Builders of CNC machine tools need an AC servo motor with an absolute encoder to turn the ball screws of feed axes. They buy it as a series part and as a spare. A stopped machine costs more than the motor, so the encoder must come off from outside while the motor stays on the machine. The motor lives in coolant splash, with oil at its shaft. Contours must come out smooth, so torque ripple without current matters.

The amplifier exists: 200 V three-phase, with 6.8 A at rated load, 14.6 A lasting at standstill and 57 A peak. It also gives 5 V and a 3.6 V backup battery for the encoder.

The maker is a mid-sized drives firm with machining, presswork, moulding, winding, electronics and paint shops. It has regular suppliers of castings, forgings, extrusions, sintered parts, sheet metal, magnets and bearings.

| Item | Target or limit |
|---|---|
| Volume; factory cost | 10,000 a year; €320 |
| Power | 2 kW at 3,000 r/min; 4,000 r/min at most |
| Torque | 13.7 N m lasting at standstill, 47 N m peak |
| Cogging | 0.3 N m peak to peak |
| Rotor inertia | 30 to 45 kg cm² |
| Encoder | 262,144 positions a turn; counts turns with power off |
| Shaft limits | 2,060 N radial at the tip, 980 N axial |
| Bearing life | 20,000 h at 3,000 r/min with 700 N at the tip |
| Length behind mounting face | 160 mm |
| Height above axis | 160 mm |
| Mass | 13.5 kg |
| Protection | IP67 with plugs mated, except at the shaft |
| Ambient | up to 40 °C |
| Mounting | 176 mm square flange, 114.3 mm pilot, four M12 on a 200 mm circle |
| Shaft end | plain, tip 79 mm ahead of the mounting face; 35 mm +0.010/0 over at least 70 mm |
| Connectors | power MS3102A22-22P, signal CM10-R10P |

**Design reasoning**

**What the ratings ask**

Rated torque is 2,000 W / 314 rad/s = 6.4 N m. Standstill asks twice that and acceleration seven times, so the 13.7 N m sizes the copper and the 47 N m sizes the magnets. The amplifier fixes the least torque constant: 13.7 / 14.6 = 0.94 N m/A.

**Decisions**

1. **A short, wide rotor.** Torque grows with gap radius squared times length. A 105 mm rotor in a 106.4 mm bore, 44 mm long, needs a gap shear of 13.7 / (2π × 0.0529² × 0.044) = 18 kPa at standstill and 61 kPa at peak. The peak sets that length: by estimate a 40 mm stack gives 46.7 N m when hot, just short of 47, and 44 mm gives 46.7 × 44 / 40 = 51.4. An 80 mm rotor would need a stack of about 76 mm. The motor would then reach 179 mm behind the flange, over the limit of 160, and its inertia would fall to about 24 kg cm², under the limit of 30.

2. **One coil on each of twelve teeth.** End turns and their supports take only 14 mm at each end. Overlapping coils with, say, 25 mm at each end would bring the length to about 170 mm. Each coil has 132 turns of 0.8 mm wire, and each phase has four coils in parallel. At standstill the wire carries 14.6 / 4 / 0.50 = 7.3 A/mm². A six-layer ring board joins the 24 coil ends; its buried planes carry U, V, W and the star point.

3. **Two rows of magnets, half a cogging period apart.** Twelve teeth and eight poles cog 24 times a turn, every 15°. The rows stand 7.5° apart, so most of their cogging cancels. One lamination does this: its flats lie 3.75° off the key, and half the stack is turned over. The magnets are crowned to open the gap toward their edges. A 0.3 mm stainless sleeve holds them. At 4,000 r/min each 30 g magnet pulls 0.030 × 0.048 × 419² = 250 N, which puts about 50 MPa in the sleeve, where 304 yields at about 210.

4. **An extruded frame between two die-cast brackets.** The cost aim rules out a housing milled from solid. A single deep casting would need draft: at 1.8° over 60 mm, 1.9 mm a side must be bored away. A sawn extrusion has none. The stator is 0.25 mm larger than the frame's 160 mm bore and is shrunk in at 170 °C. Aluminium outgrows steel there by 0.0018 mm a degree, so 0.03 mm of grip is left at 140 °C. The frame's registers are finished after shrinking, and both brackets fit them js6 in H6, because only 0.7 mm of air separates rotor and stator.

5. **The front bearing locates, the rear one floats.** Bearing centres are 73 mm apart, and the shaft tip is 95 mm ahead of the front one. A tip load of 2,060 N puts 2,060 × 168 / 73 = 4.7 kN on the front 6208 and 2.7 kN on the rear 6305. Using up the last 12 mm of length would cut the front load by only 8%, so the motor stays short. The shaft is C45; its seal track must be hardened, which isn't in the model yet. Its 35 mm end sees 2,060 × 73.8 / 4,209 = 36 MPa. A wave washer preloads both bearings with 180 N. The rear bearing slides in a steel liner, so it doesn't wear the aluminium.

6. **The encoder is a unit with its own spindle.** A disc on the motor shaft would save two bearings and a coupling. But over some 100 mm from the front bearing, an 80 °C rise moves shaft and housing apart by about 0.1 mm, a quarter of the 0.4 mm optical gap, and that gap would have to be set on the machine at every exchange. The unit is shimmed on the bench. An Oldham coupling drives it, with slit lugs that spring in their slots and leave no lash. Two latches and a magnet count turns on battery power.

7. **Soldered power leads.** A terminal block under the receptacle would add some 20 mm, and so use up all the height that the limit leaves. The receptacle already lets the motor be unplugged.

8. **Seals.** Greased O-rings seal the two frame joints, the encoder's pilot and its cover. Flat gaskets lie under the box and both receptacles, and bonded seals under the retainer's screws. A 40 × 62 × 7 lip seal keeps out the machine's oil.

**How it is made**

- Brackets, connector box, encoder base and cover: die-cast A380, cored to even walls for mass, then machined. At 10,000 a year the dies pay.
- Laminations: the 98 mm rotor sheet falls out of the 106.4 mm stator bore in the same die, so the rotor costs no strip of its own.
- End rings and bearing retainer: stamped. The sleeve is cut from thin drawn tube.
- Shaft, bearing liner and encoder spindle: turned; the shaft's seats are ground.
- Coupling hubs: sintered, with slots milled to size. Slider, tooth insulators and emitter holder: moulded with draft.
- Slot liners and box gasket: die-cut.
- Bought: magnets, bearings, seals, receptacles, optical parts, wave washers and screws.

**Wires**

Three 2.5 mm² leads run from the ring board through a window in the rear bracket to the receptacle. The earth lead ends on a bare, spot-faced seat in that bracket. Each lead has 30 mm of slack, so the receptacle can be lifted for soldering. Eight thin wires join the signal receptacle to a keyed plug on the encoder board. No wire runs between encoder and motor.

**Order of assembly**

1. Bond the stator stack, insulate and wind it, solder the ring board and leads, and varnish.
2. Shrink the stator into the frame and finish the registers.
3. Shrink the rotor stack onto the shaft; add magnets and sleeve; magnetise and balance.
4. Thread on the retainer, fit both bearings, the circlip and the coupling's first hub, and screw the retainer to the front bracket. Then guide the rotor into the stator and tighten the front screws.
5. Fit the rear bracket with liner, washer and earth lead, feeding the leads through. Press in the oil seal.
6. Screw on the box, solder the leads and close the receptacle.
7. Set the slider and turn the shaft until the encoder drops home. Uncoupled, it stands 3 mm proud.
8. Plug in, close the cover, test, and store the commutation offset.

For service, four M4 screws outside the cover release the encoder. If its O-ring sticks, the cover's own screws, driven into the bare base, jack it off.

**Check against the brief**

| Target | Verdict |
|---|---|
| Rated and standstill torque | To be tested; estimates for a hot motor are 7.3 and 15.4 N m |
| 47 N m peak | To be tested; the hot estimate is 51.4 |
| 4,000 r/min | To be tested. Line voltage would be 15.4 / 14.6 × 419 / √3 = 255 V, so it needs field weakening; even the least torque constant gives 0.94 × 419 / √3 = 227 V. Whether the amplifier can do this must be asked before release. At 3,000 r/min it is 191 V, close to the amplifier's 200, so full power there may need a little too |
| Cogging 0.3 N m | To be tested; estimate 0.17 |
| Inertia 30 to 45 kg cm² | To be tested; a 40 mm stack would give an estimated 38, so this one gives at most 38 × 44 / 40 = 42 |
| Encoder positions, turn count | 18-bit disc and detector give 262,144; counting on battery to be tested |
| Shaft limits | Met as limits: 4.7 kN at the front bearing and 2.7 kN at the rear one, about a quarter of their static ratings; 36 MPa nominal in the shaft end; 2,060 × 86 / 5,177 = 34 MPa at the circlip groove, or about 100 with a notch factor of 3, where C45 bears some 250 in reversed bending; 245 N on each retainer screw, which is tightened to about 2,500 |
| 20,000 h at 700 N | To be tested for the grease. Fatigue allows it: the front bearing, rated at 32.5 kN, carries 1.61 kN, and (32.5 / 1.61)³ million turns are about 46,000 h |
| Length 160 mm | Met: 147.5, or 147.6 over the label |
| Height 160 mm | Met: 141 |
| Mass 13.5 kg | Met: about 11.7, specified as 12 |
| IP67 | To be tested |
| 40 °C ambient | To be tested; the winding loses an estimated 154 W at standstill when hot |
| Mounting, shaft end, connectors | Met in size, with the tightening of the M12 bolts still open: 176 mm flange, pilot 114.275 to 114.300, four 13.5 mm holes on 200; shaft 35.000 to 35.010 over 72.8 mm, tip at 79; both receptacles are the types asked for |
| Encoder exchange from outside | Met for removal and refitting: its four screws are reached beside the cover, and no wire ties it to the motor. Storing the commutation offset on the machine is still open |
| €320 | Not shown; parts and labour must be costed at 10,000 a year before the dies are ordered. Nested laminations, the extrusion and die castings serve it |

**Weak spots**

- Running without pause at the full 2,060 N, the front bearing lasts only about 1,800 h.
- The encoder's O-rings are squeezed only 17%, so that it comes apart easily.
- M12 bolts must be tightened to suit the casting. On a 20 mm washer, 25 kN presses 25,000 / 171 = 146 MPa, close to the alloy's yield of about 160; a fully tightened 8.8 bolt pulls some 40 kN, or 234 MPa. This is open: the buyer has yet to agree to a 25 kN limit, and without it the holes need steel bushes.
- After an encoder exchange the commutation offset must be stored again. How the fitter does that on the machine, with the existing amplifier, is still to be settled.

design.py (build123d, millimetres) builds the pieces and their assembly, and ends with product, the parts list, where each made piece names the folder of its shop programs. Its other words: bodies: what moves as one, the first standing still; joins: how the copies of a body hold; joints: a tree, each at 0 in the pose drawn; cables: drawn only; order: each copy with the way it comes from, and how far; show: about six seconds of the product at work; stands: false if it is held, hung or bolted down; mounted: what a wall, door or bench holds; part_of: the larger machine; in_place: wound, tied or threaded where it sits; yearly: how many are made in a year; spec: the ratings, loads, sizes and flows of such a product; drives: what moves each axis; tolerances: datums, sizes and fits that matter, by piece. Part 1 of 3:

FILE: design.py
"""AC servo motor, 2 kW, 176 mm flange, with an absolute optical encoder.

Pieces lie along their own Z, which runs from the flange face to the encoder; their Y points up."""

import math

from build123d import *


# ---- Shop standards
STOCK = 0.5  # on cast faces that are machined
DRAFT = 1  # outside of castings
CORE_DRAFT, DEEP_DRAFT, SHORT_DRAFT = 2.5, 1.8, 4
CAST_R, ROOT_R = 1.5, 0.8
LEAD = 0.5  # lead-in chamfers
PITCH = {2.5: 0.45, 3: 0.5, 4: 0.7, 5: 0.8, 8: 1.25}
TAP_DRILL = {2.5: 2.05, 3: 2.5, 4: 3.3, 5: 4.2, 8: 6.8}
CLEARANCE = {2.5: 2.9, 3: 3.4, 4: 4.5, 5: 5.5, 8: 9}
CAP_HEAD = {3: (5.5, 2.5), 4: (7, 3), 5: (8.5, 4), 8: (13, 6)}  # ISO 4762: head, key
PAN_HEAD = {2.5: (5, 2.1), 3: (5.6, 2.4), 4: (8, 3.1)}  # ISO 7045: head, height
SPRING_WASHER = {3: (5.6, 1), 4: (7, 1.2), 5: (8.8, 1.6), 8: (12.7, 2)}  # DIN 7980: outside, thickness
PLAIN_WASHER = (4.3, 8, 0.5)  # ISO 7092 M4
SPIGOT_L, CORD, GROOVE_W, GROOVE_AT = 5.5, 1.5, 2.15, 1.5  # the sealed spigots and their greased O-rings
BODY_JOINT = (0, 1.15)  # play and groove depth: js6 in H6 lines up the two bearings
ENCODER_JOINT = (0.03, 1.25)  # play and groove depth: these come apart for service
DOWEL_D, DOWEL_L, DOWEL_OUT, DOWEL_HOLE = 4, 10, 3.5, 4.2
BOARD_T = 1.6
GRIP = 0.04  # of contacts and plugs in their insulators

# ---- Front bracket: the mounting face is the 176 servo flange, pilot 114.3 h6, four M12 on a 200 circle
FLANGE, FLANGE_CORNERS, FLANGE_T = 176, 230, 16.5
BOLT_CIRCLE, BOLT_HOLE = 200, 13.5
PILOT_D, PILOT_H = 114.29, 3
TIE_CIRCLE, TIE_ANGLE = 184, 30  # the M8 body screws
NOTCH_W, NOTCH_DEPTH = 19, 10.5
FACE_POCKET, FACE_POCKET_D = [(-33, 44), (70, 44), (70, 70), (63, 70), (63, 84.5), (-33, 84.5)], 156
BOLT_BOSS_D, NOTCH_WALL = 24, 3  # the boss bears the preload of its M12 bolt, and is tied to the notch's wall
EAR_CORES, EAR_CORE_D = [(76, 59.5), (82.5, 63), (82, 73), (73, 82)], 4.5
DISH_D, DISH_Z, SEAL_BOSS_D = 104, 1.5, 72
FRONT_WALL_Z, FRONT_ROOM_D, FRONT_HUB_D = 6.5, 150, 91
RIB_W, BOSS_D = 4, 8.5
RIB_RELIEF = (124, 148, 1)  # from, to, depth: keeps the ribs 3 from the coil ends
OIL_SEAL = (40, 62, 7)  # DIN 3760
SEAL_WEB_D, SEAL_WEB_T = 56, 2
FRONT_BEARING, FRONT_BEARING_Z = (40, 80, 18), 7  # 6208
RETAINER_D, RETAINER_BORE, RETAINER_T, RETAINER_CIRCLE = 102, 70, 4, 90
RETAINER_Z = FRONT_BEARING_Z + FRONT_BEARING[2]
FRONT_HUB_Z = RETAINER_Z - 0.3  # the retainer clamps even the narrowest outer ring
RETAINER_SEAT_D, RETAINER_SEAT_Z, SCREW_SEAL = 8, 5, (4.5, 7, 1)  # these holes pass the oil seal, so each has a bonded seal

# ---- Frame
FRAME_L, BODY_H, BODY_W, BODY_EDGE_W = 60, 175, 174.6, 170
LOBE_W, TUBE_D, FLOOR_D, EDGE_R, RECESS_R = 114, 177, 174, 1.8, 3
SIDE_GROOVE_AT, SIDE_GROOVE_W = 36.5, 8
TOP_GROOVE_AT, TOP_GROOVE_W, TOP_GROOVE_PITCH = 26, 4.5, 7.5
RELIEF_FROM, RELIEF_DEPTH = 8, 0.7
FRONT_REGISTER_D, REAR_REGISTER_D = 157, 168  # as they are with the stator shrunk in
TIE_THREAD = 20
FRAME_DOWEL_AT, FRAME_DOWEL_HOLE = (-52.5, -71), 4.4  # the hole in the rear bracket leaves room for the frame to swell round the stator

# ---- Rear bracket
REAR_Z, REAR_L, SCALLOP_R, REAR_DRAFT = FLANGE_T + FRAME_L, 32, 15, 0.7
PAD_Y, REAR_FACE, REAR_EDGE_R = 87.2, REAR_L - 0.3, 1.2  # the face stays as cast, round the turned seat of the encoder
REAR_ROOM_D, REAR_WALL, REAR_RIB_Z = REAR_REGISTER_D - 0.6, 4, 20  # ribs and earth lug stand over 3 from the live ring
REAR_HUB_D, REAR_HUB_Z, REAR_WEB_D = 76, 4, 40
HUB_GROOVE_CIRCLE, HUB_GROOVE_W, HUB_GROOVE_ARC, HUB_GROOVE_DEPTH = 69, 4, 340, 4.5  # under the encoder's flange
REAR_RIBS = (0, 180, 270)  # besides those under the encoder screws
LOBE_CORES, LOBE_CORE_D, LOBE_ROOF = (167, 108), 173, 5
LOBE_PIN_D, LOBE_PIN_L, LOBE_PIN_CIRCLE, LOBE_PIN_SPREAD = 5, 25, 178, 5.6
LOBE_BLADE_L, LOBE_BLADE_SPREAD = 9.5, 7
PAD_POCKETS = ((27.5, 6, 25, 3.5), (33.5, 11, 9.5, 4.5))  # place, width, length, depth
REAR_BEARING, REAR_BEARING_Z = (25, 62, 17), REAR_Z + REAR_HUB_Z  # 6305
LINER_D, LINER_L, LINER_FIT, LINER_PLAY = 68, 19, 0.08, 0.04  # pressing closes the bore by 0.03, and the bearing still slides
LINER_LAND, LINER_PILOT_D = 11, 67.9  # only the land is tight: the stiff root of the hub would pinch the bearing
WAVE_WASHER, WAVE_FITTED, WAVE_SQUEEZE = (51, 61, 0.5, 4), 2, 0.2  # four waves, 4 high when free: 90 N/mm, 180 N
WINDOW_W, WINDOW_FROM, WINDOW_TO, WINDOW_R, WINDOW_DEPTH = 34, 7.5, 26.5, 5, 9
EARTH_AT, LUG_T = (-11, 44), 0.8
EARTH_SEAT_D, EARTH_SEAT_Z = 10, REAR_RIB_Z + 0.4  # spot-faced and kept free of paint, so that the lug lies on bare metal

# ---- Stator: 12 teeth
TEETH, SHEET, SHEETS = 12, 0.5, 88
STACK_Z, STACK_L = 32.5, SHEET * SHEETS
STATOR_D, STATOR_FIT, STATOR_BORE = 160, 0.25, 106.4  # shrunk into the frame at 170 C; the fit loses 0.0018 a degree, and grips to over 140 C
TOOTH_W, SHOE_AT, YOKE_AT, SLOT_MOUTH, SLOT_R = 13.5, 55.5, 71, 3.5, 0.5
KEYWAY_D, KEYWAY_CIRCLE = DOWEL_D + 0.1, 158.6  # a dowel clocks the stack in the frame
FILM_T, FILM_PLAY, FILM_R, FILM_OUT, FLAP_L = 0.25, 0.05, 0.3, 2.5, 5  # the slot liners stand out of the stack and fold round the coils: over 2.5 of creepage
CHEEK_T, CHEEK_H, INNER_CHEEK_W, OUTER_CHEEK_W, BRIDGE_T, MOULD_DRAFT = 1.3, 14, 26, 35, 3, 0.5
PEG, PEG_AT, PEG_H, PEG_PLAY, PEG_FOOT = (5, 2), 74.5, 2.5, 0.1, (4.5, 8)
TURNS, WIRE_D, COIL_BUILD = 132, 0.8, (6.3, 10.3)  # at the bore, at the yoke: copper fills 54% of a coil, 66% with its enamel
NEEDLE_LANE = 3  # between the coils, for a winding needle of 2.4
COIL_TAILS = ((58.5, 5), (68, -5))  # start, finish
RING_D, RING_BORE, RING_T, RING_Z = 150, 109, 2, STACK_Z + STACK_L + CHEEK_H
TAIL_HOLE, LEAD_HOLE, LEAD_PITCH, LEAD_Y, LEAD_D = 1.1, 2.8, 7, 63, 3  # the leads end in 2.5 mm2 ferrules

# ---- Rotor: 8 poles
POLES, ROTOR_D, SLEEVE_T, BOND = 8, 105, 0.3, 0.1
SKEW = 180 / math.lcm(TEETH, POLES)  # the two rows of magnets stand half a cogging period apart, so that their cogging cancels
CORE_D, CORE_BORE, CORE_FIT = 98, 45, 0.06
MAGNET_W, MAGNET_L, MAGNET_AT, MAGNET_CROWN_R, MAGNET_PLAY = 33, 21.7, 45, 32, 0.1  # the crown opens the gap toward each edge
TRIM_D, TRIM_CIRCLE = 8, 72  # holes that set the inertia
KEY_W, KEY_DEPTH, KEY_PLAY = 6, 3, 0.1
END_RING_D, END_RING_BORE, END_RING_T = 104, 45.2, 2

# ---- Shaft: the end is 35 +0.010/0 for a clamp coupling
SHAFT_D, SHAFT_OUT, SHAFT_END_L = 35.005, 79, 75
BEARING_FIT = 0.01  # k5
COLLAR_D, REAR_COLLAR_D, SHOULDER_R = 50, 33, 0.8
CIRCLIP_GROOVE_D, CIRCLIP_GROOVE_W, CIRCLIP_T = 37.5, 1.85, 1.75  # DIN 471
STUB_D, STUB_Z = 8, 97.5
CENTRE_D = 3

# ---- Oldham coupling
HUB_D, HUB_T, HUB_NOSE_D, HUB_NOSE_H, HUB_FIT = 32, 4, 13.4, 1, 0.02  # full discs: unless the lugs are in their slots, the encoder stands 3 proud
HUB_L = HUB_T + HUB_NOSE_H
SLOT_W, SLOT_FROM, SLOT_LEAD, SLOT_LEAD_ANGLE = 4, 8, 1.5, 30
SLIDER_D, SLIDER_BORE, SLIDER_T, SLIDER_FLOAT = 32, 12, 2, 0.5
LUG_W, LUG_L, LUG_H, LUG_AT, LUG_SLIT = 4.06, 4.5, 4, 13, 2.4  # slit lugs spring in their greased slots, 14 N a leaf, so that the encoder has no lash
SLIDER_Z = STUB_Z + HUB_L + SLIDER_FLOAT
SPINDLE_Z = SLIDER_Z + SLIDER_T + SLIDER_FLOAT

# ---- Encoder
BASE_Z, BASE_W, BASE_FLAT, BASE_T = REAR_Z + REAR_L, 85, 55, 6
BASE_CIRCLE, BASE_ANGLE = 91, 40
COVER_CIRCLE, COVER_ANGLE = 90, 57
COVER_Z, COVER_H, COVER_W, COVER_FLANGE_T = BASE_Z + BASE_T, 33, 84, 5
CUP_D, CUP_R, CUP_WALL = 79, 3, 2.5
COVER_NOTCH, COVER_NOTCH_R = (30, 24.5), 5  # clears the base's screws
TURRET_W, TURRET_Y, TURRET_BLEND = 24, 42.5, 1.5
PRY_W, PRY_DEPTH, PRY_H = 12, 2.5, 1.2  # a notch underneath, for prising the cover off
BASE_PILOT_D, COVER_BORE, SPIGOT_WALL = 60, 74, 4
BASE_DOWEL_AT = (0, -38)
SPINDLE_BEARING, SPINDLE_BEARING_GAP = (10, 22, 6), 2  # 6900
# A push on the coupling goes solidly through the near bearing into the base; the washer preloads the far outer ring, which slides
SPINDLE_WASHER, SPINDLE_WASHER_FITTED = (18, 21.8, 0.2, 3), 1  # three waves, 2 high when free: 16 N
BASE_HUB_D, BASE_SHOULDER_D = 29, 19.5
BASE_HUB_FROM = SPINDLE_Z + HUB_L - BASE_Z
NEAR_SHOULDER = BASE_HUB_FROM + SPINDLE_BEARING[2]
FAR_SHOULDER = NEAR_SHOULDER + SPINDLE_BEARING_GAP
BASE_HUB_TO = FAR_SHOULDER + SPINDLE_WASHER_FITTED + SPINDLE_BEARING[2]
TABLE_D, TABLE_T, DISC_D, DISC_BORE, DISC_T = 24, 2, 42, 12, 1
DISC_Z = BASE_Z + BASE_HUB_TO + HUB_NOSE_H + TABLE_T
MASK_GAP, MASK_T, DETECTOR = 0.4, 0.5, (5, 7, 1.1)
BOARD_Z = DISC_Z + DISC_T + MASK_GAP + MASK_T + DETECTOR[2]
BOARD_SHIM = (3, 6, 0.5)  # DIN 988; each encoder is measured, and takes the shims from 0.1 to 1 that set its mask gap within 0.05
TURN_MAGNET, TURN_MAGNET_SEAT_D = (6, 2.5), 6.1  # in the spindle's end; two latches under the board count its turns, also on the battery
TRACK_X, EMITTER_D, EMITTER_H, EMITTER_FLANGE, EMITTER_TAB = -17.6, 4.7, 5.5, (5.5, 0.5), 1  # JEDEC TO-46
EMITTER_LEG_X, EMITTER_LEG_PITCH, EMITTER_LEG_D, EMITTER_LEG_DROP, EMITTER_LEG_HOLE = -25, 2.54, 0.45, 2, 0.7
HOLDER_D, HOLDER_H, HOLDER_FLOOR, HOLDER_LEDGE, HOLDER_BORE, HOLDER_SLOT, HOLDER_NOTCH = 9, 8, 1, 4, 5.9, 3.6, 1.4
HOLDER_SEAT_D, HOLDER_BOSS_D, HOLDER_Z, EMITTER_SLOT = 9.1, 12.5, BASE_HUB_TO - HOLDER_H, 5.5
BOARD_D, BOARD_FLAT_Y, BOARD_HOLE = 64, 27, 3.7  # wide, so that the detector can be set on the track
POST_CIRCLE, POST_ANGLES, POST_D = 54, (0, 130, 230), 7
SOCKET_Y, SOCKET, WAYS, WAY_PITCH, PLUG_H = -20, (13.25, 4.25, 4.05), 8, 1.25, 5.7  # JST GH
SIGNAL_AT, SIGNAL_FLANGE, SIGNAL_FLANGE_T, SIGNAL_HOLES = 20, 22, 1.8, 16  # CM10-R10P
SIGNAL_D, SIGNAL_BORE, SIGNAL_H = 14.5, 12, 8.3
SIGNAL_HOLE, SIGNAL_TAIL, SIGNAL_GASKET_T = 12, 6, 0.5

# ---- Connector box, which stands upright with its X along the motor
BOX_Z, BOX_W, BOX_H, BOX_R = 84, 43, 32, 2
FOOT_W, FOOT_FROM, FOOT_TO, FOOT_T, FOOT_BLEND = 82, -5.5, 24, 6.5, 9
LIP_T, OVERHANG_FROM = 2, -7  # forward of there the box clears the frame
GASKET_AT, GASKET_SIZE, GASKET_R, GASKET_PLAY, RECESS = 8.75, (27.5, 42), 3.5, 0.2, 0.8  # the feet seat on metal, round the gasket
BOX_SCREWS = [(x, y) for x in (-0.5, 19) for y in (-35.5, 35.5)]
WELL_W, WELL_BOSS_D, BOX_FLOOR, BOX_WINDOW_FROM, BOX_WINDOW_H = 35, 11.5, 4, -1.5, 20
FOOT_POCKET, FOOT_POCKET_AT = (22, 5, 3.5), 25.5
GASKET_T = 1
GROMMET_HOLES, GROMMET_D = [(12, -6.5), (7, 1), (12, 7), (6, -11)], 3.5  # U, V, W and earth
POWER_FLANGE, POWER_FLANGE_T, POWER_HOLES, POWER_Y = 41, 2.5, 31.75, 120  # MS3102A22-22P
POWER_D, POWER_PITCH, POWER_BORE, POWER_H = 34.9, 25.4 / 18, 30, 21  # 1 3/8-18 UNEF
CONTACT_D, CONTACT_PITCH, CONTACT_H, CONTACT_TAIL = 3.6, 11, 19.5, 14

# ---- Labels, left blank
LABEL_T, LABEL_Z = 0.1, 45
TYPE_LABEL, RATING_LABEL, WARNING_LABEL = (28, 24), (30, 25), 15


def polar(diameter, angle):
    return diameter / 2 * math.cos(math.radians(angle)), diameter / 2 * math.sin(math.radians(angle))


def four(diameter, angle):
    return [polar(diameter, angle + 90 * k) for k in range(4)]


def square(pitch):
    return [(x * pitch / 2, y * pitch / 2) for x in (-1, 1) for y in (-1, 1)]


def slope(height, angle):
    """What a diameter loses over that height of draft."""
    return 2 * height * math.tan(math.radians(angle))


def section(points):
    """A half section to revolve about Z, from (diameter, z) or (diameter, z, corner radius)."""
    with BuildSketch() as half:
        Polygon(*[(p[0] / 2, p[1]) for p in points], align=None)
        for d, z, radius in (p for p in points if len(p) == 3):
            fillet(half.vertices().sort_by_distance((d / 2, z, 0))[0], radius)
    return Plane.XZ * half.sketch


def filled(contour):
    """The half section between a contour and the axis."""
    return section([(0, contour[0][1]), *contour, (0, contour[-1][1])])


def spigot(register, root, way, joint):
    """The contour of a spigot for that register, from its root to its tip, with its O-ring groove."""
    play, depth = joint
    d, floor = register - play, register - 2 * depth
    steps = [(d, 0), (d, GROOVE_AT), (floor, GROOVE_AT), (floor, GROOVE_AT + GROOVE_W), (d, GROOVE_AT + GROOVE_W), (d, SPIGOT_L - LEAD), (d - 2 * LEAD, SPIGOT_L)]
    return [(d, root + way * z) for d, z in steps]


def rooted(diameter, root, tip, side=1):
    """The cast contour of a spigot that will be turned to that diameter: stock, draft, and a radius at its root. side -1: its inside."""
    foot, under = diameter + side * 7 * STOCK, root - math.copysign(STOCK, tip - root)
    return [(foot, under), (foot, root), (diameter + side * 3 * STOCK, root, ROOT_R), (diameter + side * 2 * STOCK, tip)]


def core(sketch, depth, angle=CORE_DRAFT, radius=CAST_R):
    """The cores of pockets: a drafted prism with a rounded end on each face of the sketch."""
    pins = []
    for face in sketch.faces():
        plane = Plane(face)
        with BuildPart() as pin:
            extrude(face, amount=depth)
            draft(pin.faces().filter_by(plane, reverse=True), plane, math.copysign(angle, depth))
            fillet(pin.faces().sort_by(Axis(plane.origin, plane.z_dir * depth))[-1].edges(), radius)
        pins.append(pin.part)
    return Part() + pins


def leads(plane, points, diameter, depth):
    """Core pins that start holes in a casting."""
    with BuildSketch(plane, mode=Mode.PRIVATE) as pins, Locations(*points):
        Circle(diameter / 2)
    return core(pins.sketch, depth, 3, ROOT_R)


def drill_depth(size, thread):
    return thread + 2 * PITCH[size]


def drilled(diameter, depth, mouth=()):
    """A blind hole down from z = 0, with the point of a carbide drill."""
    with BuildPart() as hole:
        contour = [*(mouth or [(diameter, 0)]), (diameter, -depth)]
        revolve(section([(0, 0), *contour, (0, -depth - diameter / 2 * math.tan(math.radians(20)))]), Axis.Z)
    return hole.part


def tapped(size, thread):
    return drilled(TAP_DRILL[size], drill_depth(size, thread), [(size, 0), (size, -thread), (TAP_DRILL[size], -thread)])


def facing(z, way=1):
    """A workplane on an end face that looks along +Z or -Z."""
    return Plane((0, 0, z), x_dir=(1, 0, 0), z_dir=(0, 0, way))


def holes_at(points, z, way=1):
    return Locations(*[Plane((x, y, z), x_dir=(1, 0, 0), z_dir=(0, 0, way)) for x, y in points])


def holes_on_top(points, y):
    """Places (x, z) on a face that looks up."""
    return Locations(*[Plane((x, y, z), x_dir=(1, 0, 0), z_dir=(0, 1, 0)) for x, z in points])


# ---------------------------------------------------------------- Housing

FRONT_NOSE = [(FLANGE_CORNERS + 2, 0), (PILOT_D, 0), (PILOT_D, LEAD - PILOT_H), (PILOT_D - 2 * LEAD, -PILOT_H)]
SEAL_Z = OIL_SEAL[2] - PILOT_H
SEAL_BORE = [(OIL_SEAL[1] + 2 * LEAD, -PILOT_H), (OIL_SEAL[1], 1 - PILOT_H), (OIL_SEAL[1], SEAL_Z), (SEAL_WEB_D, SEAL_Z)]
FRONT_BORE = [(SEAL_WEB_D, SEAL_Z + SEAL_WEB_T), (RETAINER_BORE, SEAL_Z + SEAL_WEB_T), (RETAINER_BORE, FRONT_BEARING_Z), (FRONT_BEARING[1], FRONT_BEARING_Z),
              (FRONT_BEARING[1], FRONT_HUB_Z - LEAD), (FRONT_BEARING[1] + 2 * LEAD, FRONT_HUB_Z)]
RETAINER_SCREWS = four(RETAINER_CIRCLE, 45)


def retainer_cores():
    return leads(facing(0), RETAINER_SCREWS, RETAINER_SEAT_D - STOCK, RETAINER_SEAT_Z - STOCK / 2) + leads(facing(RETAINER_SEAT_Z - STOCK), RETAINER_SCREWS, 4, 11)


def front_casting():
    back = FLANGE_T + STOCK
    with BuildPart() as casting:
        with BuildSketch(facing(back)) as plate:
            Rectangle(FLANGE, FLANGE)
            Circle(FLANGE_CORNERS / 2, mode=Mode.INTERSECT)
            fillet(plate.vertices(), 2 * CAST_R)
        extrude(amount=-back - STOCK, taper=DRAFT)
        with BuildSketch(facing(-STOCK)), Locations(*four(BOLT_CIRCLE, 45)):
            Circle(BOLT_HOLE / 2 - STOCK / 2)
        extrude(amount=back + STOCK, taper=DEEP_DRAFT, mode=Mode.SUBTRACT)
        # pockets in the mounting face keep the rim from being solid
        x, y = polar(TIE_CIRCLE, TIE_ANGLE)
        with BuildSketch(facing(-STOCK), mode=Mode.PRIVATE) as reliefs:
            Polygon(*FACE_POCKET, align=None)
            Circle(FACE_POCKET_D / 2, mode=Mode.SUBTRACT)
            with Locations(polar(BOLT_CIRCLE, 45)):
                Circle(BOLT_BOSS_D / 2, mode=Mode.SUBTRACT)
            with Locations((x + NOTCH_W / 2, y)):
                SlotCenterToCenter(NOTCH_W, NOTCH_W + 2 * NOTCH_WALL, mode=Mode.SUBTRACT)
            fillet([v for v in reliefs.vertices() if sharp(v, reliefs.edges())], CAST_R + 0.3)
            with Locations(*EAR_CORES):
                Circle(EAR_CORE_D / 2)
        relief = core(reliefs.sketch, NOTCH_DEPTH + STOCK, radius=1)
        with PolarLocations(0, 4):
            add(relief, mode=Mode.SUBTRACT)
        # pilot, dished round the seal's boss
        nose = -PILOT_H - STOCK
        revolve(filled(rooted(PILOT_D, -STOCK, nose)), Axis.Z)
        revolve(section([(DISH_D, nose), (DISH_D - 1, DISH_Z, CAST_R), (SEAL_BOSS_D + 1, DISH_Z, CAST_R), (SEAL_BOSS_D, nose)]), Axis.Z, mode=Mode.SUBTRACT)
        # notches that sink the heads of the front screws
        with BuildSketch(facing(-STOCK), mode=Mode.PRIVATE) as notches:
            with PolarLocations(0, 4), Locations((x + NOTCH_W / 2, y)):
                SlotCenterToCenter(NOTCH_W, NOTCH_W)
        add(core(notches.sketch, NOTCH_DEPTH + STOCK, radius=1), mode=Mode.SUBTRACT)
        # spigot and bearing hub
        tip = back + SPIGOT_L
        revolve(section([*rooted(FRONT_REGISTER_D, back, tip), *rooted(FRONT_ROOM_D + 4 * STOCK, back, tip, -1)[::-1]]), Axis.Z)
        with BuildSketch(facing(back)) as hub:
            Circle(FRONT_HUB_D / 2)
            with Locations(*RETAINER_SCREWS):
                Circle(BOSS_D / 2)
            fillet(hub.vertices(), CAST_R)
        extrude(amount=FRONT_HUB_Z + STOCK - back, taper=CORE_DRAFT)
        # eight pockets between ribs
        with BuildSketch(facing(back), mode=Mode.PRIVATE) as pockets:
            Circle(FRONT_ROOM_D / 2 - STOCK)
            Circle(FRONT_HUB_D / 2 + STOCK, mode=Mode.SUBTRACT)
            with Locations(*RETAINER_SCREWS):
                Circle(BOSS_D / 2 + STOCK, mode=Mode.SUBTRACT)
            with PolarLocations(FRONT_ROOM_D / 2, 8):
                Rectangle(FRONT_ROOM_D / 2, RIB_W, mode=Mode.SUBTRACT)
            fillet(pockets.vertices(), CAST_R + 0.6)
        add(core(pockets.sketch, FRONT_WALL_Z - back, radius=1.2), mode=Mode.SUBTRACT)
        inner, outer, depth = RIB_RELIEF
        revolve(section([(inner, back), (inner + 4 * depth, back - depth), (outer - 2 * depth, back - depth), (outer, back)]), Axis.Z, mode=Mode.SUBTRACT)
        add(retainer_cores(), mode=Mode.SUBTRACT)
        seal, web, seat = (d - 2 * STOCK for d in (OIL_SEAL[1], SEAL_WEB_D, FRONT_BEARING[1]))
        revolve(filled([(seal + 0.4, nose), (seal - 0.4, SEAL_Z - STOCK, 0.8), (web, SEAL_Z - STOCK), (web - 0.4, SEAL_Z + SEAL_WEB_T + STOCK),
                        (RETAINER_BORE - 2, SEAL_Z + SEAL_WEB_T + STOCK), (RETAINER_BORE - 1, FRONT_BEARING_Z + STOCK),
                        (seat - 0.6, FRONT_BEARING_Z + STOCK, 0.8), (seat + 0.4, FRONT_HUB_Z + STOCK)]), Axis.Z, mode=Mode.SUBTRACT)
    return casting.part


def make_front_bracket():
    with BuildPart() as bracket:
        add(front_casting())
        rim = FLANGE_CORNERS + 2
        revolve(section([*FRONT_NOSE, (0, -PILOT_H), (0, -2 * PILOT_H), (rim, -2 * PILOT_H)]), Axis.Z, mode=Mode.SUBTRACT)
        revolve(filled(SEAL_BORE + FRONT_BORE), Axis.Z, mode=Mode.SUBTRACT)
        tip, between = FLANGE_T + SPIGOT_L, FRONT_ROOM_D - 10
        revolve(section([(rim, FLANGE_T), *spigot(FRONT_REGISTER_D, FLANGE_T, 1, BODY_JOINT), (between, tip), (between, FRONT_HUB_Z), (0, FRONT_HUB_Z), (0, RETAINER_Z + 2), (rim, RETAINER_Z + 2)]), Axis.Z, mode=Mode.SUBTRACT)
        with Locations(*four(BOLT_CIRCLE, 45)):
            Hole(BOLT_HOLE / 2)
        with Locations(*four(TIE_CIRCLE, TIE_ANGLE)):
            Hole(CLEARANCE[8] / 2)
        with holes_at(RETAINER_SCREWS, 0, -1):
            CounterBoreHole(CLEARANCE[4] / 2, RETAINER_SEAT_D / 2, RETAINER_SEAT_Z)
    return bracket.part


def body_outline(top):
    """The cross that frame and rear bracket share: crowned sides, flat top and bottom."""
    with BuildSketch() as cross:
        x, y = BODY_EDGE_W / 2, LOBE_W / 2
        with BuildLine():
            ThreePointArc((x, -y), (BODY_W / 2, 0), (x, y))
            Polyline((x, y), (y, y), (y, top), (-y, top), (-y, y), (-x, y))
            ThreePointArc((-x, y), (-BODY_W / 2, 0), (-x, -y))
            Polyline((-x, -y), (-y, -y), (-y, -BODY_H / 2), (y, -BODY_H / 2), (y, -y), (x, -y))
        make_face()
        fillet([v for v in cross.vertices() if math.hypot(v.X, v.Y) > TUBE_D / 2], EDGE_R)
    return cross.sketch


def frame_profile():
    """The outline of the extrusion. Its grooves follow the tube and keep the wall even."""
    with BuildSketch() as grooves:
        with GridLocations(BODY_W, 2 * SIDE_GROOVE_AT, 2, 2):
            Rectangle(30, SIDE_GROOVE_W)
        with GridLocations(2 * TOP_GROOVE_AT, BODY_H, 2, 2), GridLocations(TOP_GROOVE_PITCH, 0, 3, 1):
            Rectangle(TOP_GROOVE_W, 30)
        Circle(FLOOR_D / 2, mode=Mode.SUBTRACT)
        first = TOP_GROOVE_AT - TOP_GROOVE_PITCH
        with GridLocations(RELIEF_FROM + first, BODY_H, 2, 2):
            Rectangle(first - RELIEF_FROM, 2 * RELIEF_DEPTH)
    with BuildSketch() as profile:
        Circle(TUBE_D / 2)
        Rectangle(LOBE_W + 30, LOBE_W + 30, mode=Mode.INTERSECT)
        add(body_outline(BODY_H / 2))
        fillet([v for v in profile.vertices() if sharp(v, profile.edges())], RECESS_R)
        add(grooves.sketch, mode=Mode.SUBTRACT)
    return profile.sketch


STACK_SEAT = STACK_Z - FLANGE_T
FRAME_BORE = [(FRONT_REGISTER_D + 2 * LEAD, 0), (FRONT_REGISTER_D, 1), (FRONT_REGISTER_D, STACK_SEAT), (STATOR_D, STACK_SEAT),
              (STATOR_D, FRAME_L + SPIGOT_L - 1.5), (STATOR_D + 2 * LEAD, FRAME_L + SPIGOT_L)]


def make_frame():
    with BuildPart() as frame:
        extrude(frame_profile(), amount=FRAME_L)
        revolve(filled(spigot(REAR_REGISTER_D, FRAME_L, 1, BODY_JOINT)), Axis.Z)
        revolve(filled(FRAME_BORE), Axis.Z, mode=Mode.SUBTRACT)
        for z, way in ((0, -1), (FRAME_L, 1)):
            with holes_at(four(TIE_CIRCLE, TIE_ANGLE), z, way):
                add(tapped(8, TIE_THREAD), mode=Mode.SUBTRACT)
        with holes_at([FRAME_DOWEL_AT], FRAME_L):
            add(dowel_seat(), mode=Mode.SUBTRACT)
        with holes_at([KEYWAY_AT], FRAME_L + SPIGOT_L):
            Hole(KEYWAY_D / 2, SPIGOT_L + DOWEL_L)
    return frame.part


DOWEL_IN, DOWEL_DRILL = DOWEL_L - DOWEL_OUT, 3.8


def dowel_seat():
    """Reamed for the dowel, drilled a little deeper."""
    return drilled(DOWEL_DRILL, DOWEL_IN + 1, [(DOWEL_D, 0), (DOWEL_D, -DOWEL_IN), (DOWEL_DRILL, -DOWEL_IN)])


REGISTER_L = SPIGOT_L + LEAD
LINER_FLOOR = REAR_HUB_Z + LINER_L
REAR_REGISTER = [(REAR_REGISTER_D + 2 * LEAD, 0), (REAR_REGISTER_D, 1), (REAR_REGISTER_D, REGISTER_L), (REAR_ROOM_D - 4, REGISTER_L)]
LINER_BORE = [(LINER_D + 2 * LEAD, REAR_HUB_Z), (LINER_D, REAR_HUB_Z + 1), (LINER_D, LINER_FLOOR), (REAR_WEB_D, LINER_FLOOR)]
ENCODER_SEAT = [(REAR_WEB_D, REAR_L - REGISTER_L), (BASE_PILOT_D, REAR_L - REGISTER_L), (BASE_PILOT_D, REAR_L - 1), (BASE_PILOT_D + 2 * LEAD, REAR_L)]
BASE_SCREWS = four(BASE_CIRCLE, BASE_ANGLE)
PAD_SCREWS = [(y, BOX_Z + x - REAR_Z) for x, y in BOX_SCREWS]
BASE_THREAD, PAD_THREAD, EARTH_THREAD = 8, 7.2, 7.5
PAD_CAST = PAD_Y + 1.5 * STOCK


def rear_outline():
    with BuildSketch() as outline:
        add(body_outline(PAD_CAST))
        fillet([v for v in outline.vertices() if math.hypot(v.X, v.Y) < REAR_REGISTER_D / 2], SCALLOP_R)
    return outline.sketch


def pad_cores():
    """What the die's slide forms in the box's pad: the window, pockets under the feet, and leads for the screws"""
    pad = Plane((0, PAD_CAST, 0), x_dir=(-1, 0, 0), z_dir=(0, 1, 0))
    with BuildSketch(pad) as window, Locations((0, (WINDOW_FROM + WINDOW_TO) / 2)):
        RectangleRounded(WINDOW_W, WINDOW_TO - WINDOW_FROM, WINDOW_R)
    cores = core(window.sketch, -WINDOW_DEPTH, SHORT_DRAFT) + leads(pad, PAD_SCREWS, 3.8, -7)
    for place, width, length, depth in PAD_POCKETS:
        with BuildSketch(pad) as pockets, Locations((0, (PAD_SCREWS[0][1] + PAD_SCREWS[-1][1]) / 2)), GridLocations(2 * place, 0, 2, 1):
            RectangleRounded(width, length, 2)
        cores += core(pockets.sketch, -depth, SHORT_DRAFT, ROOT_R)
    return cores


def hub_cores():
    """A groove that stops short of the dowel, and a lead for that, thin the root of the hub"""
    back = facing(REAR_L + STOCK)
    with BuildSketch(back) as groove:
        SlotArc(Edge.make_circle(HUB_GROOVE_CIRCLE / 2, start_angle=-HUB_GROOVE_ARC / 2, end_angle=HUB_GROOVE_ARC / 2), HUB_GROOVE_W, rotation=90)
    return core(groove.sketch, -HUB_GROOVE_DEPTH, SHORT_DRAFT, 1) + leads(back, [BASE_DOWEL_AT], DOWEL_D - STOCK, -DOWEL_IN - STOCK)


def rear_casting():
    mouth, back = -STOCK, REAR_L + STOCK
    with BuildPart() as casting:
        extrude(facing(mouth) * rear_outline(), amount=REAR_FACE - mouth, taper=REAR_DRAFT)
        fillet(casting.edges().group_by(Axis.Z)[-1], REAR_EDGE_R)
        extrude(facing(REAR_FACE) * octagon(BASE_W, BASE_FLAT), amount=back - REAR_FACE, taper=SHORT_DRAFT)
        # the room for the coil ends, round the bearing hub
        hub = REAR_HUB_Z - STOCK
        room, foot = REAR_ROOM_D - slope(REAR_RIB_Z - mouth, DEEP_DRAFT), REAR_HUB_D + slope(REAR_RIB_Z - hub, CORE_DRAFT)
        revolve(filled([(REAR_ROOM_D, mouth), (room, REAR_RIB_Z), (foot, REAR_RIB_Z), (REAR_HUB_D, hub)]), Axis.Z, mode=Mode.SUBTRACT)
        with BuildSketch(facing(REAR_RIB_Z), mode=Mode.PRIVATE) as pockets:
            Circle(room / 2 - 0.1)
            Circle(foot / 2 + 0.2, mode=Mode.SUBTRACT)
            for angle in (*REAR_RIBS, *range(BASE_ANGLE, 360, 90)):
                Rectangle(REAR_ROOM_D, RIB_W, rotation=angle, align=(Align.MIN, Align.CENTER), mode=Mode.SUBTRACT)
            for x, y in (*BASE_SCREWS, BASE_DOWEL_AT, EARTH_AT):
                with Locations((x * 0.8, y * 0.8)):
                    SlotCenterToCenter(0.4 * math.hypot(x, y), BOSS_D, rotation=math.degrees(math.atan2(y, x)), mode=Mode.SUBTRACT)
            fillet([v for v in pockets.vertices() if sharp(v, pockets.edges())], CAST_R + 0.6)
        add(core(pockets.sketch, REAR_FACE - REAR_WALL - REAR_RIB_Z, radius=1), mode=Mode.SUBTRACT)
        # pockets take the mass out of four lobes; the other four keep a column round their screw
        with BuildSketch(facing(mouth), mode=Mode.PRIVATE) as lobes:
            Rectangle(*LOBE_CORES)
            Rectangle(*LOBE_CORES, rotation=90)
            Circle(LOBE_CORE_D / 2, mode=Mode.SUBTRACT)
            Rectangle(FOOT_W, BODY_H, align=(Align.CENTER, Align.MIN), mode=Mode.SUBTRACT)
            with PolarLocations(TIE_CIRCLE / 2, 4, TIE_ANGLE - LOBE_PIN_SPREAD):
                Circle(LOBE_W / 4, mode=Mode.SUBTRACT)
            with Locations(FRAME_DOWEL_AT), Locations((0, 2)):
                Rectangle(LOBE_W / 2, DOWEL_HOLE + 6.6, mode=Mode.SUBTRACT)
            fillet(lobes.vertices(), CAST_R + 0.4)
        add(core(lobes.sketch, REAR_FACE - LOBE_ROOF - mouth, DEEP_DRAFT, 0.8), mode=Mode.SUBTRACT)
        with BuildSketch(facing(mouth), mode=Mode.PRIVATE) as beside:
            with PolarLocations(LOBE_PIN_CIRCLE / 2, 4, TIE_ANGLE + LOBE_PIN_SPREAD):
                Circle(LOBE_PIN_D / 2)
            with PolarLocations(LOBE_PIN_CIRCLE / 2, 3, TIE_ANGLE - LOBE_BLADE_SPREAD + 180, 270):  # none under the box's pad
                SlotOverall(LOBE_BLADE_L, LOBE_PIN_D, rotation=90)
        add(core(beside.sketch, LOBE_PIN_L, DEEP_DRAFT, ROOT_R), mode=Mode.SUBTRACT)
        with BuildSketch(facing(mouth), mode=Mode.PRIVATE) as ties, Locations(*four(TIE_CIRCLE, TIE_ANGLE)):
            Circle((CLEARANCE[8] - STOCK) / 2)
        add(core(ties.sketch, REAR_FACE - REAR_WALL / 2 - mouth, DEEP_DRAFT, ROOT_R), mode=Mode.SUBTRACT)
        add(pad_cores(), mode=Mode.SUBTRACT)
        add(hub_cores(), mode=Mode.SUBTRACT)
        liner, web, seat = (d - 2 * STOCK for d in (LINER_D, REAR_WEB_D, BASE_PILOT_D))
        floor = REAR_L - REGISTER_L + STOCK
        revolve(filled([(liner + 0.4, hub), (liner - 0.6, LINER_FLOOR - STOCK, 0.8), (web, LINER_FLOOR - STOCK), (web - 0.5, floor),
                        (seat - 0.3, floor, 0.8), (seat + 0.3, back)]), Axis.Z, mode=Mode.SUBTRACT)
    return casting.part


def sharp(vertex, edges):
    """Whether two edges meet at an angle there."""
    ways = [e.tangent_at(k) for e in edges for k in (0, 1) if (e.position_at(k) - Vector(vertex)).length < 1e-4]
    return len(ways) == 2 and abs(ways[0].dot(ways[1])) < 0.999


def make_rear_bracket():
    with BuildPart() as bracket:
        add(rear_casting())
        with BuildSketch(facing(0)):
            Rectangle(2 * BODY_W, 2 * BODY_H)
        extrude(amount=REAR_L, mode=Mode.INTERSECT)
        split(bisect_by=Plane.ZX.offset(PAD_Y), keep=Keep.BOTTOM)
        revolve(filled([*REAR_REGISTER, (REAR_ROOM_D - 4, REAR_HUB_Z), *LINER_BORE, *ENCODER_SEAT]), Axis.Z, mode=Mode.SUBTRACT)
        with Locations(*four(TIE_CIRCLE, TIE_ANGLE)):
            Hole(CLEARANCE[8] / 2)
        with holes_at([FRAME_DOWEL_AT], 0, -1):
            add(drilled(FRAME_DOWEL_HOLE, DOWEL_OUT + LEAD), mode=Mode.SUBTRACT)
        with BuildSketch(facing(EARTH_SEAT_Z)), Locations(EARTH_AT):
            Circle(EARTH_SEAT_D / 2)
        extrude(amount=-REAR_WALL, mode=Mode.SUBTRACT)
        with holes_at([EARTH_AT], EARTH_SEAT_Z, -1):
            add(tapped(4, EARTH_THREAD), mode=Mode.SUBTRACT)
        with holes_at(BASE_SCREWS, REAR_L):
            add(tapped(4, BASE_THREAD), mode=Mode.SUBTRACT)
        with holes_at([BASE_DOWEL_AT], REAR_L):
            add(dowel_seat(), mode=Mode.SUBTRACT)
        with holes_on_top(PAD_SCREWS, PAD_Y):
            add(tapped(5, PAD_THREAD), mode=Mode.SUBTRACT)
    return bracket.part


LINER_OUTSIDE = [(LINER_D + LINER_FIT, 0), (LINER_D + LINER_FIT, LINER_LAND), (LINER_PILOT_D, LINER_LAND + LEAD), (LINER_PILOT_D, LINER_L - 1), (LINER_PILOT_D - 2 * LEAD, LINER_L)]
LINER_INSIDE = [(REAR_BEARING[1] + LINER_PLAY, LINER_L), (REAR_BEARING[1] + LINER_PLAY, 1), (REAR_BEARING[1] + LINER_PLAY + 2 * LEAD, 0)]


def make_bearing_liner():
    with BuildPart() as liner:
        revolve(section(LINER_OUTSIDE + LINER_INSIDE), Axis.Z)
    return liner.part


def make_bearing_retainer():
    with BuildPart() as retainer:
        with BuildSketch():
            Circle(RETAINER_D / 2)
            Circle(RETAINER_BORE / 2, mode=Mode.SUBTRACT)
        extrude(amount=RETAINER_T)
        with Locations(*RETAINER_SCREWS):
            Hole(4 / 2)
    return retainer.part


# ---------------------------------------------------------------- Stator

HALF_PITCH = math.pi / TEETH
TOOTH_ANGLES = [(k + 0.5) * 360 / TEETH for k in range(TEETH)]
SLOT_ANGLES = [k * 360 / TEETH for k in range(TEETH)]
KEYWAY_AT = polar(KEYWAY_CIRCLE, TOOTH_ANGLES[2])


def beside_tooth(along, across):
    """A place in the slot about +X, measured along the next tooth and across from its middle."""
    return along * math.cos(HALF_PITCH) + across * math.sin(HALF_PITCH), along * math.sin(HALF_PITCH) - across * math.cos(HALF_PITCH)


def slot_side(gap, mouth):
    """The corners of a slot with flat shoes and a flat yoke, that far inside the iron: from its mouth round to the middle of its back."""
    shoe, flank, yoke = SHOE_AT + gap, TOOTH_W / 2 + gap, YOKE_AT - gap
    tip = (shoe * math.sin(HALF_PITCH) - mouth / 2) / math.cos(HALF_PITCH)
    return [beside_tooth(shoe, tip), beside_tooth(shoe, flank), beside_tooth(yoke, flank), (yoke / math.cos(HALF_PITCH), 0)]


def slot_outline():
    """One slot: (x, y) or (x, y, radius)."""
    tip, shoe, yoke, back = slot_side(0, SLOT_MOUTH)
    side = [(STATOR_BORE / 2 - 2, SLOT_MOUTH / 2), tip, (*shoe, SLOT_R), (*yoke, SLOT_R)]
    return [*[(p[0], -p[1], *p[2:]) for p in side], back, *side[::-1]]


def make_stator_lamination():  # one ring, needle-wound
    with BuildSketch() as slot:
        Polygon(*[p[:2] for p in slot_outline()], align=None)
        fillet([slot.vertices().sort_by_distance((*p[:2], 0))[0] for p in slot_outline() if len(p) == 3], SLOT_R)
    with BuildPart() as lamination:
        with BuildSketch():
            Circle((STATOR_D + STATOR_FIT) / 2)
            Circle(STATOR_BORE / 2, mode=Mode.SUBTRACT)
            with PolarLocations(0, TEETH):
                add(slot.sketch, mode=Mode.SUBTRACT)
            with PolarLocations(PEG_AT, TEETH, TOOTH_ANGLES[0]):
                SlotOverall(*(size + PEG_PLAY for size in PEG), rotation=90, mode=Mode.SUBTRACT)
            with Locations(KEYWAY_AT):
                Circle(KEYWAY_D / 2, mode=Mode.SUBTRACT)
        extrude(amount=SHEET)
    return lamination.part


FILM_L = STACK_L + 2 * FILM_OUT


def film_corners():
    """The outer face of a slot liner, from the end of one flap to the end of the other."""
    side = slot_side(FILM_PLAY, NEEDLE_LANE - 2 * (FILM_T + FILM_PLAY))
    side = [(side[0][0] + FLAP_L, side[0][1]), *side]
    return [*[(x, -y) for x, y in side[:-1]], *side[::-1]]


def make_slot_liner():  # one sheet from end to end; its flaps guard the slot's mouth during winding, and are then tucked in
    with BuildPart() as liner:
        with BuildSketch():
            with BuildLine():
                FilletPolyline(*film_corners(), radius=FILM_R + FILM_T)
                offset(amount=FILM_T, side=Side.LEFT)
            make_face()
        extrude(amount=FILM_L, dir=(0, 0, 1))
    return liner.part


def make_tooth_insulator():  # the end cap of a tooth along +X whose end face is z = 0
    middle, length = (SHOE_AT + YOKE_AT) / 2, YOKE_AT - SHOE_AT
    with BuildPart() as insulator:
        with BuildSketch():
            with Locations((SHOE_AT - CHEEK_T / 2, 0)):
                Rectangle(CHEEK_T, INNER_CHEEK_W)
            with Locations((YOKE_AT + CHEEK_T / 2, 0)):
                Rectangle(CHEEK_T, OUTER_CHEEK_W)
        extrude(amount=CHEEK_H, taper=MOULD_DRAFT)
        # the bridge lifts the wire over the ends of the liners
        with BuildSketch(Plane.YZ.offset(middle)) as bridge:
            Trapezoid(TOOTH_W, BRIDGE_T, 90 - DRAFT, align=(Align.CENTER, Align.MIN))
            fillet(bridge.vertices().group_by(Axis.Y)[-1], 1)
        extrude(amount=(length + CHEEK_T) / 2, both=True)
        with BuildSketch(), Locations((middle, 0)):
            RectangleRounded(length, TOOTH_W - 2 * CHEEK_T, 1)
        extrude(amount=BRIDGE_T - CHEEK_T, taper=DRAFT, mode=Mode.SUBTRACT)
        # a foot on the yoke, with a peg that locates the cap
        with BuildSketch(), Locations((YOKE_AT + CHEEK_T / 2 + PEG_FOOT[0] / 2, 0)):
            Rectangle(*PEG_FOOT)
        extrude(amount=CHEEK_T, taper=DRAFT)
        with BuildSketch(facing(0, -1)), Locations((PEG_AT, 0)):
            SlotOverall(*PEG, rotation=90)
        extrude(amount=PEG_H, taper=MOULD_DRAFT)
        chamfer(insulator.edges().group_by(Axis.Z)[0], 0.3)
    return insulator.part


def make_coil():  # on a tooth along +X, about the middle of the stack; its turns are drawn as one body
    lining = FILM_PLAY + FILM_T
    width, length, corner = TOOTH_W + 2 * lining, STACK_L + 2 * BRIDGE_T, BRIDGE_T - FILM_OUT
    with BuildPart() as coil:
        for x, build in zip((SHOE_AT + lining, YOKE_AT - lining), COIL_BUILD):
            with BuildSketch(Plane.YZ.offset(x)):
                RectangleRounded(width + 2 * build, length + 2 * build, build + corner)
        loft(ruled=True)
        with BuildSketch(Plane.YZ):
            RectangleRounded(width, length, corner)
        extrude(amount=YOKE_AT, mode=Mode.SUBTRACT)
        chamfer([edge for face in coil.faces().filter_by(Plane.YZ) for edge in face.inner_wires()[0].edges()], FILM_R)
        with BuildSketch(facing(length / 2 + 1)), Locations(*COIL_TAILS):
            Circle(WIRE_D / 2)
        extrude(amount=CHEEK_H + RING_T - BRIDGE_T - 0.2)
    return coil.part


def tail_holes(angle):
    return [tuple(Vector(*tail).rotate(Axis.Z, angle))[:2] for tail in COIL_TAILS]


LEAD_HOLES = [(k * LEAD_PITCH, LEAD_Y) for k in (-1, 0, 1)]


def make_connection_ring():
    with BuildPart() as ring:
        with BuildSketch():
            Circle(RING_D / 2)
            Circle(RING_BORE / 2, mode=Mode.SUBTRACT)
            with Locations(*[hole for angle in TOOTH_ANGLES for hole in tail_holes(angle)]):
                Circle(TAIL_HOLE / 2, mode=Mode.SUBTRACT)
            with Locations(*LEAD_HOLES):
                Circle(LEAD_HOLE / 2, mode=Mode.SUBTRACT)
        extrude(amount=RING_T)
    return ring.part


# ---------------------------------------------------------------- Rotor

CORE_FROM, CORE_TO = STACK_Z - END_RING_T, STACK_Z + STACK_L + END_RING_T + 1
JOURNAL_D, CORE_SEAT_D, REAR_JOURNAL_D = FRONT_BEARING[0] + BEARING_FIT, CORE_BORE + CORE_FIT, REAR_BEARING[0] + BEARING_FIT
JOURNAL_Z, SHAFT_TO = SHAFT_END_L - SHAFT_OUT, STUB_Z + HUB_L
SHAFT_FRONT = [(SHAFT_D - 2, -SHAFT_OUT), (SHAFT_D, 1 - SHAFT_OUT), (SHAFT_D, JOURNAL_Z - 1.2), (SHAFT_D + 2.4, JOURNAL_Z), (JOURNAL_D - 1, JOURNAL_Z), (JOURNAL_D, JOURNAL_Z + 1),
               (JOURNAL_D, RETAINER_Z, SHOULDER_R), (COLLAR_D - 1, RETAINER_Z), (COLLAR_D, RETAINER_Z + LEAD)]
SHAFT_REAR = [(COLLAR_D, CORE_FROM), (CORE_SEAT_D, CORE_FROM), (CORE_SEAT_D, CORE_TO - 1), (CORE_SEAT_D - 1, CORE_TO), (REAR_COLLAR_D, CORE_TO, SHOULDER_R), (REAR_COLLAR_D, REAR_BEARING_Z),
              (REAR_JOURNAL_D, REAR_BEARING_Z, SHOULDER_R), (REAR_JOURNAL_D, STUB_Z - LEAD), (REAR_JOURNAL_D - 1, STUB_Z), (STUB_D + HUB_FIT, STUB_Z), (STUB_D + HUB_FIT, SHAFT_TO - LEAD), (STUB_D + HUB_FIT - 1, SHAFT_TO)]
CENTRE_DEPTH = CENTRE_D / 2 / math.tan(math.radians(30))
KEYWAY_FROM = STACK_Z


def make_shaft():
    with BuildPart() as shaft:
        revolve(section([(0, CENTRE_DEPTH - SHAFT_OUT), (CENTRE_D, -SHAFT_OUT), *SHAFT_FRONT, *SHAFT_REAR, (CENTRE_D, SHAFT_TO), (0, SHAFT_TO - CENTRE_DEPTH)]), Axis.Z)
        with BuildSketch(facing(FRONT_BEARING_Z)):
            Circle(COLLAR_D / 2)
            Circle(CIRCLIP_GROOVE_D / 2, mode=Mode.SUBTRACT)
        extrude(amount=-CIRCLIP_GROOVE_W, mode=Mode.SUBTRACT)
        with BuildSketch(Plane.ZX.offset(CORE_BORE / 2 - KEY_DEPTH)):
            SlotCenterPoint(((KEYWAY_FROM + CORE_TO) / 2, 0), (CORE_TO, 0), KEY_W)
        extrude(amount=2 * KEY_DEPTH, mode=Mode.SUBTRACT)
    return shaft.part


KEY_TIP = CORE_BORE / 2 - KEY_DEPTH + 0.5


def make_rotor_lamination():  # its flats lie half the skew off its key, and the rear half of the stack is turned over
    with BuildPart() as lamination:
        with BuildSketch():
            Circle(CORE_D / 2)
            Circle(CORE_BORE / 2, mode=Mode.SUBTRACT)
            with Locations((0, KEY_TIP)):
                Rectangle(KEY_W - KEY_PLAY, KEY_DEPTH, align=(Align.CENTER, Align.MIN))
            with PolarLocations(MAGNET_AT, POLES, SKEW / 2):
                Rectangle(10, MAGNET_W + 2 * MAGNET_PLAY, align=(Align.MIN, Align.CENTER), mode=Mode.SUBTRACT)
            with PolarLocations(TRIM_CIRCLE / 2, POLES, SKEW / 2):
                Circle(TRIM_D / 2, mode=Mode.SUBTRACT)
        extrude(amount=SHEET)
    return lamination.part

def make_end_ring():  # shuts the magnets in and is drilled to balance the rotor
    with BuildPart() as ring:
        with BuildSketch():
            Circle(END_RING_D / 2)
            Circle(END_RING_BORE / 2, mode=Mode.SUBTRACT)
        extrude(amount=END_RING_T)
    return ring.part


def make_magnet():
    with BuildPart() as magnet:
        with BuildSketch():
            with Locations((ROTOR_D / 2 - SLEEVE_T - BOND - MAGNET_CROWN_R, 0)):
                Circle(MAGNET_CROWN_R)
            with Locations((MAGNET_AT, 0)):
                Rectangle(10, MAGNET_W, align=(Align.MIN, Align.CENTER), mode=Mode.INTERSECT)
        extrude(amount=MAGNET_L)
    return magnet.part


SLEEVE_L = STACK_L + 2 * END_RING_T


def make_magnet_sleeve():
    with BuildPart() as sleeve:
        with BuildSketch():
            Circle(ROTOR_D / 2)
            Circle(ROTOR_D / 2 - SLEEVE_T, mode=Mode.SUBTRACT)
        extrude(amount=SLEEVE_L)
    return sleeve.part


SLOT_MOUTH_W = SLOT_W + slope(SLOT_LEAD, SLOT_LEAD_ANGLE)


def hub_slots(width):
    with BuildSketch() as slots, PolarLocations(SLOT_FROM + SLOT_W / 2 + HUB_D / 4, 2):
        SlotCenterToCenter(HUB_D / 2, width)
    return slots.sketch


def hub_outline(stock=0):
    with BuildSketch() as outline:
        Circle(HUB_D / 2)
        add(hub_slots(SLOT_W - 2 * stock), mode=Mode.SUBTRACT)
    return outline.sketch


def make_coupling_hub():  # its nose is at z = 0
    with BuildPart() as hub:
        Cylinder(HUB_NOSE_D / 2, HUB_NOSE_H, align=(Align.CENTER, Align.CENTER, Align.MIN))
        extrude(facing(HUB_NOSE_H) * hub_outline(), amount=HUB_T)
        extrude(facing(HUB_L, -1) * hub_slots(SLOT_MOUTH_W), amount=SLOT_LEAD, taper=SLOT_LEAD_ANGLE, mode=Mode.SUBTRACT)
        Hole(STUB_D / 2)
    return hub.part


SLIDER_SIDES = ((0, -1, 0), (SLIDER_T, 1, 90))  # face, way and angle of each pair of lugs


def slider_moulding():
    leaf = (LUG_W - LUG_SLIT) / 2 + STOCK / 2
    with BuildPart() as slider:
        with BuildSketch():
            Circle(SLIDER_D / 2)
            Circle(SLIDER_BORE / 2, mode=Mode.SUBTRACT)
        extrude(amount=SLIDER_T)
        for z, way, angle in SLIDER_SIDES:
            with BuildSketch(facing(z, way)), PolarLocations(LUG_AT, 2, angle), GridLocations(0, LUG_SLIT + leaf, 1, 2):
                Rectangle(LUG_L, leaf)
            extrude(amount=LUG_H, taper=MOULD_DRAFT)
    return slider.part


def make_coupling_slider():
    with BuildPart() as slider:
        add(slider_moulding())
        for z, way, angle in SLIDER_SIDES:
            with BuildSketch(facing(z, way)):
                Circle(SLIDER_D / 2)
                Rectangle(SLIDER_D, LUG_W, rotation=angle, mode=Mode.SUBTRACT)
            extrude(amount=LUG_H, mode=Mode.SUBTRACT)
    return slider.part


# ---------------------------------------------------------------- Encoder

def octagon(width, flat):
    with BuildSketch() as outline:
        Rectangle(width, width)
        chamfer(outline.vertices(), (width - flat) / 2)
        fillet(outline.vertices(), CAST_R)
    return outline.sketch


POSTS = [polar(POST_CIRCLE, angle) for angle in POST_ANGLES]
POST_TOP, POST_THREAD = BOARD_Z - BOARD_SHIM[2] - BASE_Z, 7.5
COVER_SCREWS = four(COVER_CIRCLE, COVER_ANGLE)  # tapped through the base, so that these screws also jack it off the motor
SEAT_D, SEAT_L = SPINDLE_BEARING[1:]
BASE_BORE = [(SEAT_D + 0.6, BASE_HUB_FROM), (SEAT_D, BASE_HUB_FROM + 0.3), (SEAT_D, NEAR_SHOULDER), (BASE_SHOULDER_D, NEAR_SHOULDER),
             (BASE_SHOULDER_D, FAR_SHOULDER), (SEAT_D, FAR_SHOULDER), (SEAT_D, BASE_HUB_TO - 0.3), (SEAT_D + 0.6, BASE_HUB_TO)]


def base_casting():
    with BuildPart() as casting:
        extrude(facing(-STOCK) * octagon(BASE_W, BASE_FLAT), amount=BASE_T + 2 * STOCK, taper=2 * DRAFT)
        # the pilot toward the motor, hollow round the coupling
        tip, room = -SPIGOT_L - STOCK, BASE_PILOT_D - 2 * SPIGOT_WALL
        revolve(filled(rooted(BASE_PILOT_D, -STOCK, tip)), Axis.Z)
        revolve(filled([(room, tip), (room - 1, BASE_HUB_FROM, CAST_R)]), Axis.Z, mode=Mode.SUBTRACT)
        # the cover's spigot
        root, room = BASE_T + STOCK, COVER_BORE - 2 * SPIGOT_WALL
        revolve(section([*rooted(COVER_BORE, root, root + SPIGOT_L), *rooted(room + 4 * STOCK, root, root + SPIGOT_L, -1)[::-1]]), Axis.Z)
        with BuildSketch(facing(root)) as hub:
            Circle(BASE_HUB_D / 2 + STOCK)
            with Locations((TRACK_X + 2, 0)):
                SlotCenterToCenter(4, HOLDER_BOSS_D)
            fillet([v for v in hub.vertices() if sharp(v, hub.edges())], CAST_R)
        extrude(amount=BASE_HUB_TO - root, taper=CORE_DRAFT)
        with BuildSketch(facing(root)), Locations(*POSTS):
            Circle(POST_D / 2 + STOCK)
        extrude(amount=POST_TOP + STOCK - root, taper=2)
        floor = casting.faces().filter_by(Plane.XY).sort_by_distance((0, POST_CIRCLE / 2, root))[0]
        fillet([edge for wire in floor.inner_wires() for edge in wire.edges()], ROOT_R)
        add(leads(facing(BASE_HUB_TO), [(TRACK_X, 0)], HOLDER_SEAT_D - STOCK, STOCK - HOLDER_H), mode=Mode.SUBTRACT)
        cored = BASE_SHOULDER_D - 2 * STOCK
        revolve(filled([(SEAT_D - 0.6, BASE_HUB_FROM), (SEAT_D - 1.2, NEAR_SHOULDER - STOCK), (cored, NEAR_SHOULDER - STOCK), (cored - 0.4, FAR_SHOULDER + STOCK),
                        (SEAT_D - 1.3, FAR_SHOULDER + STOCK), (SEAT_D - 0.6, BASE_HUB_TO)]), Axis.Z, mode=Mode.SUBTRACT)
    return casting.part


def make_encoder_base():
    with BuildPart() as base:
        add(base_casting())
        rim, inside = 1.5 * BASE_W, COVER_BORE - 2 * SPIGOT_WALL - 1
        revolve(section([(rim, 0), *spigot(BASE_PILOT_D, 0, -1, ENCODER_JOINT), (0, -SPIGOT_L), (0, -2 * SPIGOT_L), (rim, -2 * SPIGOT_L)]), Axis.Z, mode=Mode.SUBTRACT)
        revolve(section([(rim, BASE_T), *spigot(COVER_BORE, BASE_T, 1, ENCODER_JOINT), (inside, BASE_T + SPIGOT_L), (inside, POST_TOP), (0, POST_TOP), (0, POST_TOP + 2), (rim, POST_TOP + 2)]), Axis.Z, mode=Mode.SUBTRACT)
        revolve(filled(BASE_BORE), Axis.Z, mode=Mode.SUBTRACT)
        with Locations(*BASE_SCREWS):
            Hole(CLEARANCE[4] / 2)
        with Locations(*COVER_SCREWS):
            Hole(4 / 2)
        with holes_at(POSTS, POST_TOP):
            add(tapped(3, POST_THREAD), mode=Mode.SUBTRACT)
        with holes_at([BASE_DOWEL_AT], 0, -1):
            add(drilled(DOWEL_HOLE, DOWEL_OUT + LEAD), mode=Mode.SUBTRACT)
        # the seat of the emitter's holder, open outward for the legs
        with BuildSketch(facing(HOLDER_Z)), Locations((TRACK_X, 0)):
            Circle(HOLDER_SEAT_D / 2)
            Rectangle(HOLDER_BOSS_D / 2 + 1, EMITTER_SLOT, align=(Align.MAX, Align.CENTER))
        extrude(amount=HOLDER_H, mode=Mode.SUBTRACT)
    return base.part


def holder_cores():
    """The room for the emitter's flange and tab, and the trough for its legs."""
    with BuildPart() as cores:
        with BuildSketch(facing(HOLDER_LEDGE)):
            Circle(HOLDER_BORE / 2)
            Rectangle(HOLDER_D / 2 + 1, HOLDER_NOTCH, rotation=45, align=(Align.MIN, Align.CENTER))
        extrude(amount=HOLDER_H - HOLDER_LEDGE, taper=-DRAFT)
        with BuildSketch(facing(HOLDER_FLOOR)), Locations((-HOLDER_D / 4, 0)):
            SlotCenterToCenter(HOLDER_D / 2, HOLDER_SLOT)
        extrude(amount=HOLDER_H - HOLDER_FLOOR, taper=-DRAFT)
    return cores.part


def make_emitter_holder():  # keeps the can and its legs off the casting
    with BuildPart() as holder:
        revolve(filled([(HOLDER_D, 0), (HOLDER_D - slope(HOLDER_H, MOULD_DRAFT), HOLDER_H)]), Axis.Z)
        add(holder_cores(), mode=Mode.SUBTRACT)
    return holder.part


SPINDLE_SHOULDER = BASE_Z + BASE_HUB_TO - SPINDLE_Z
TABLE_Z = DISC_Z - SPINDLE_Z
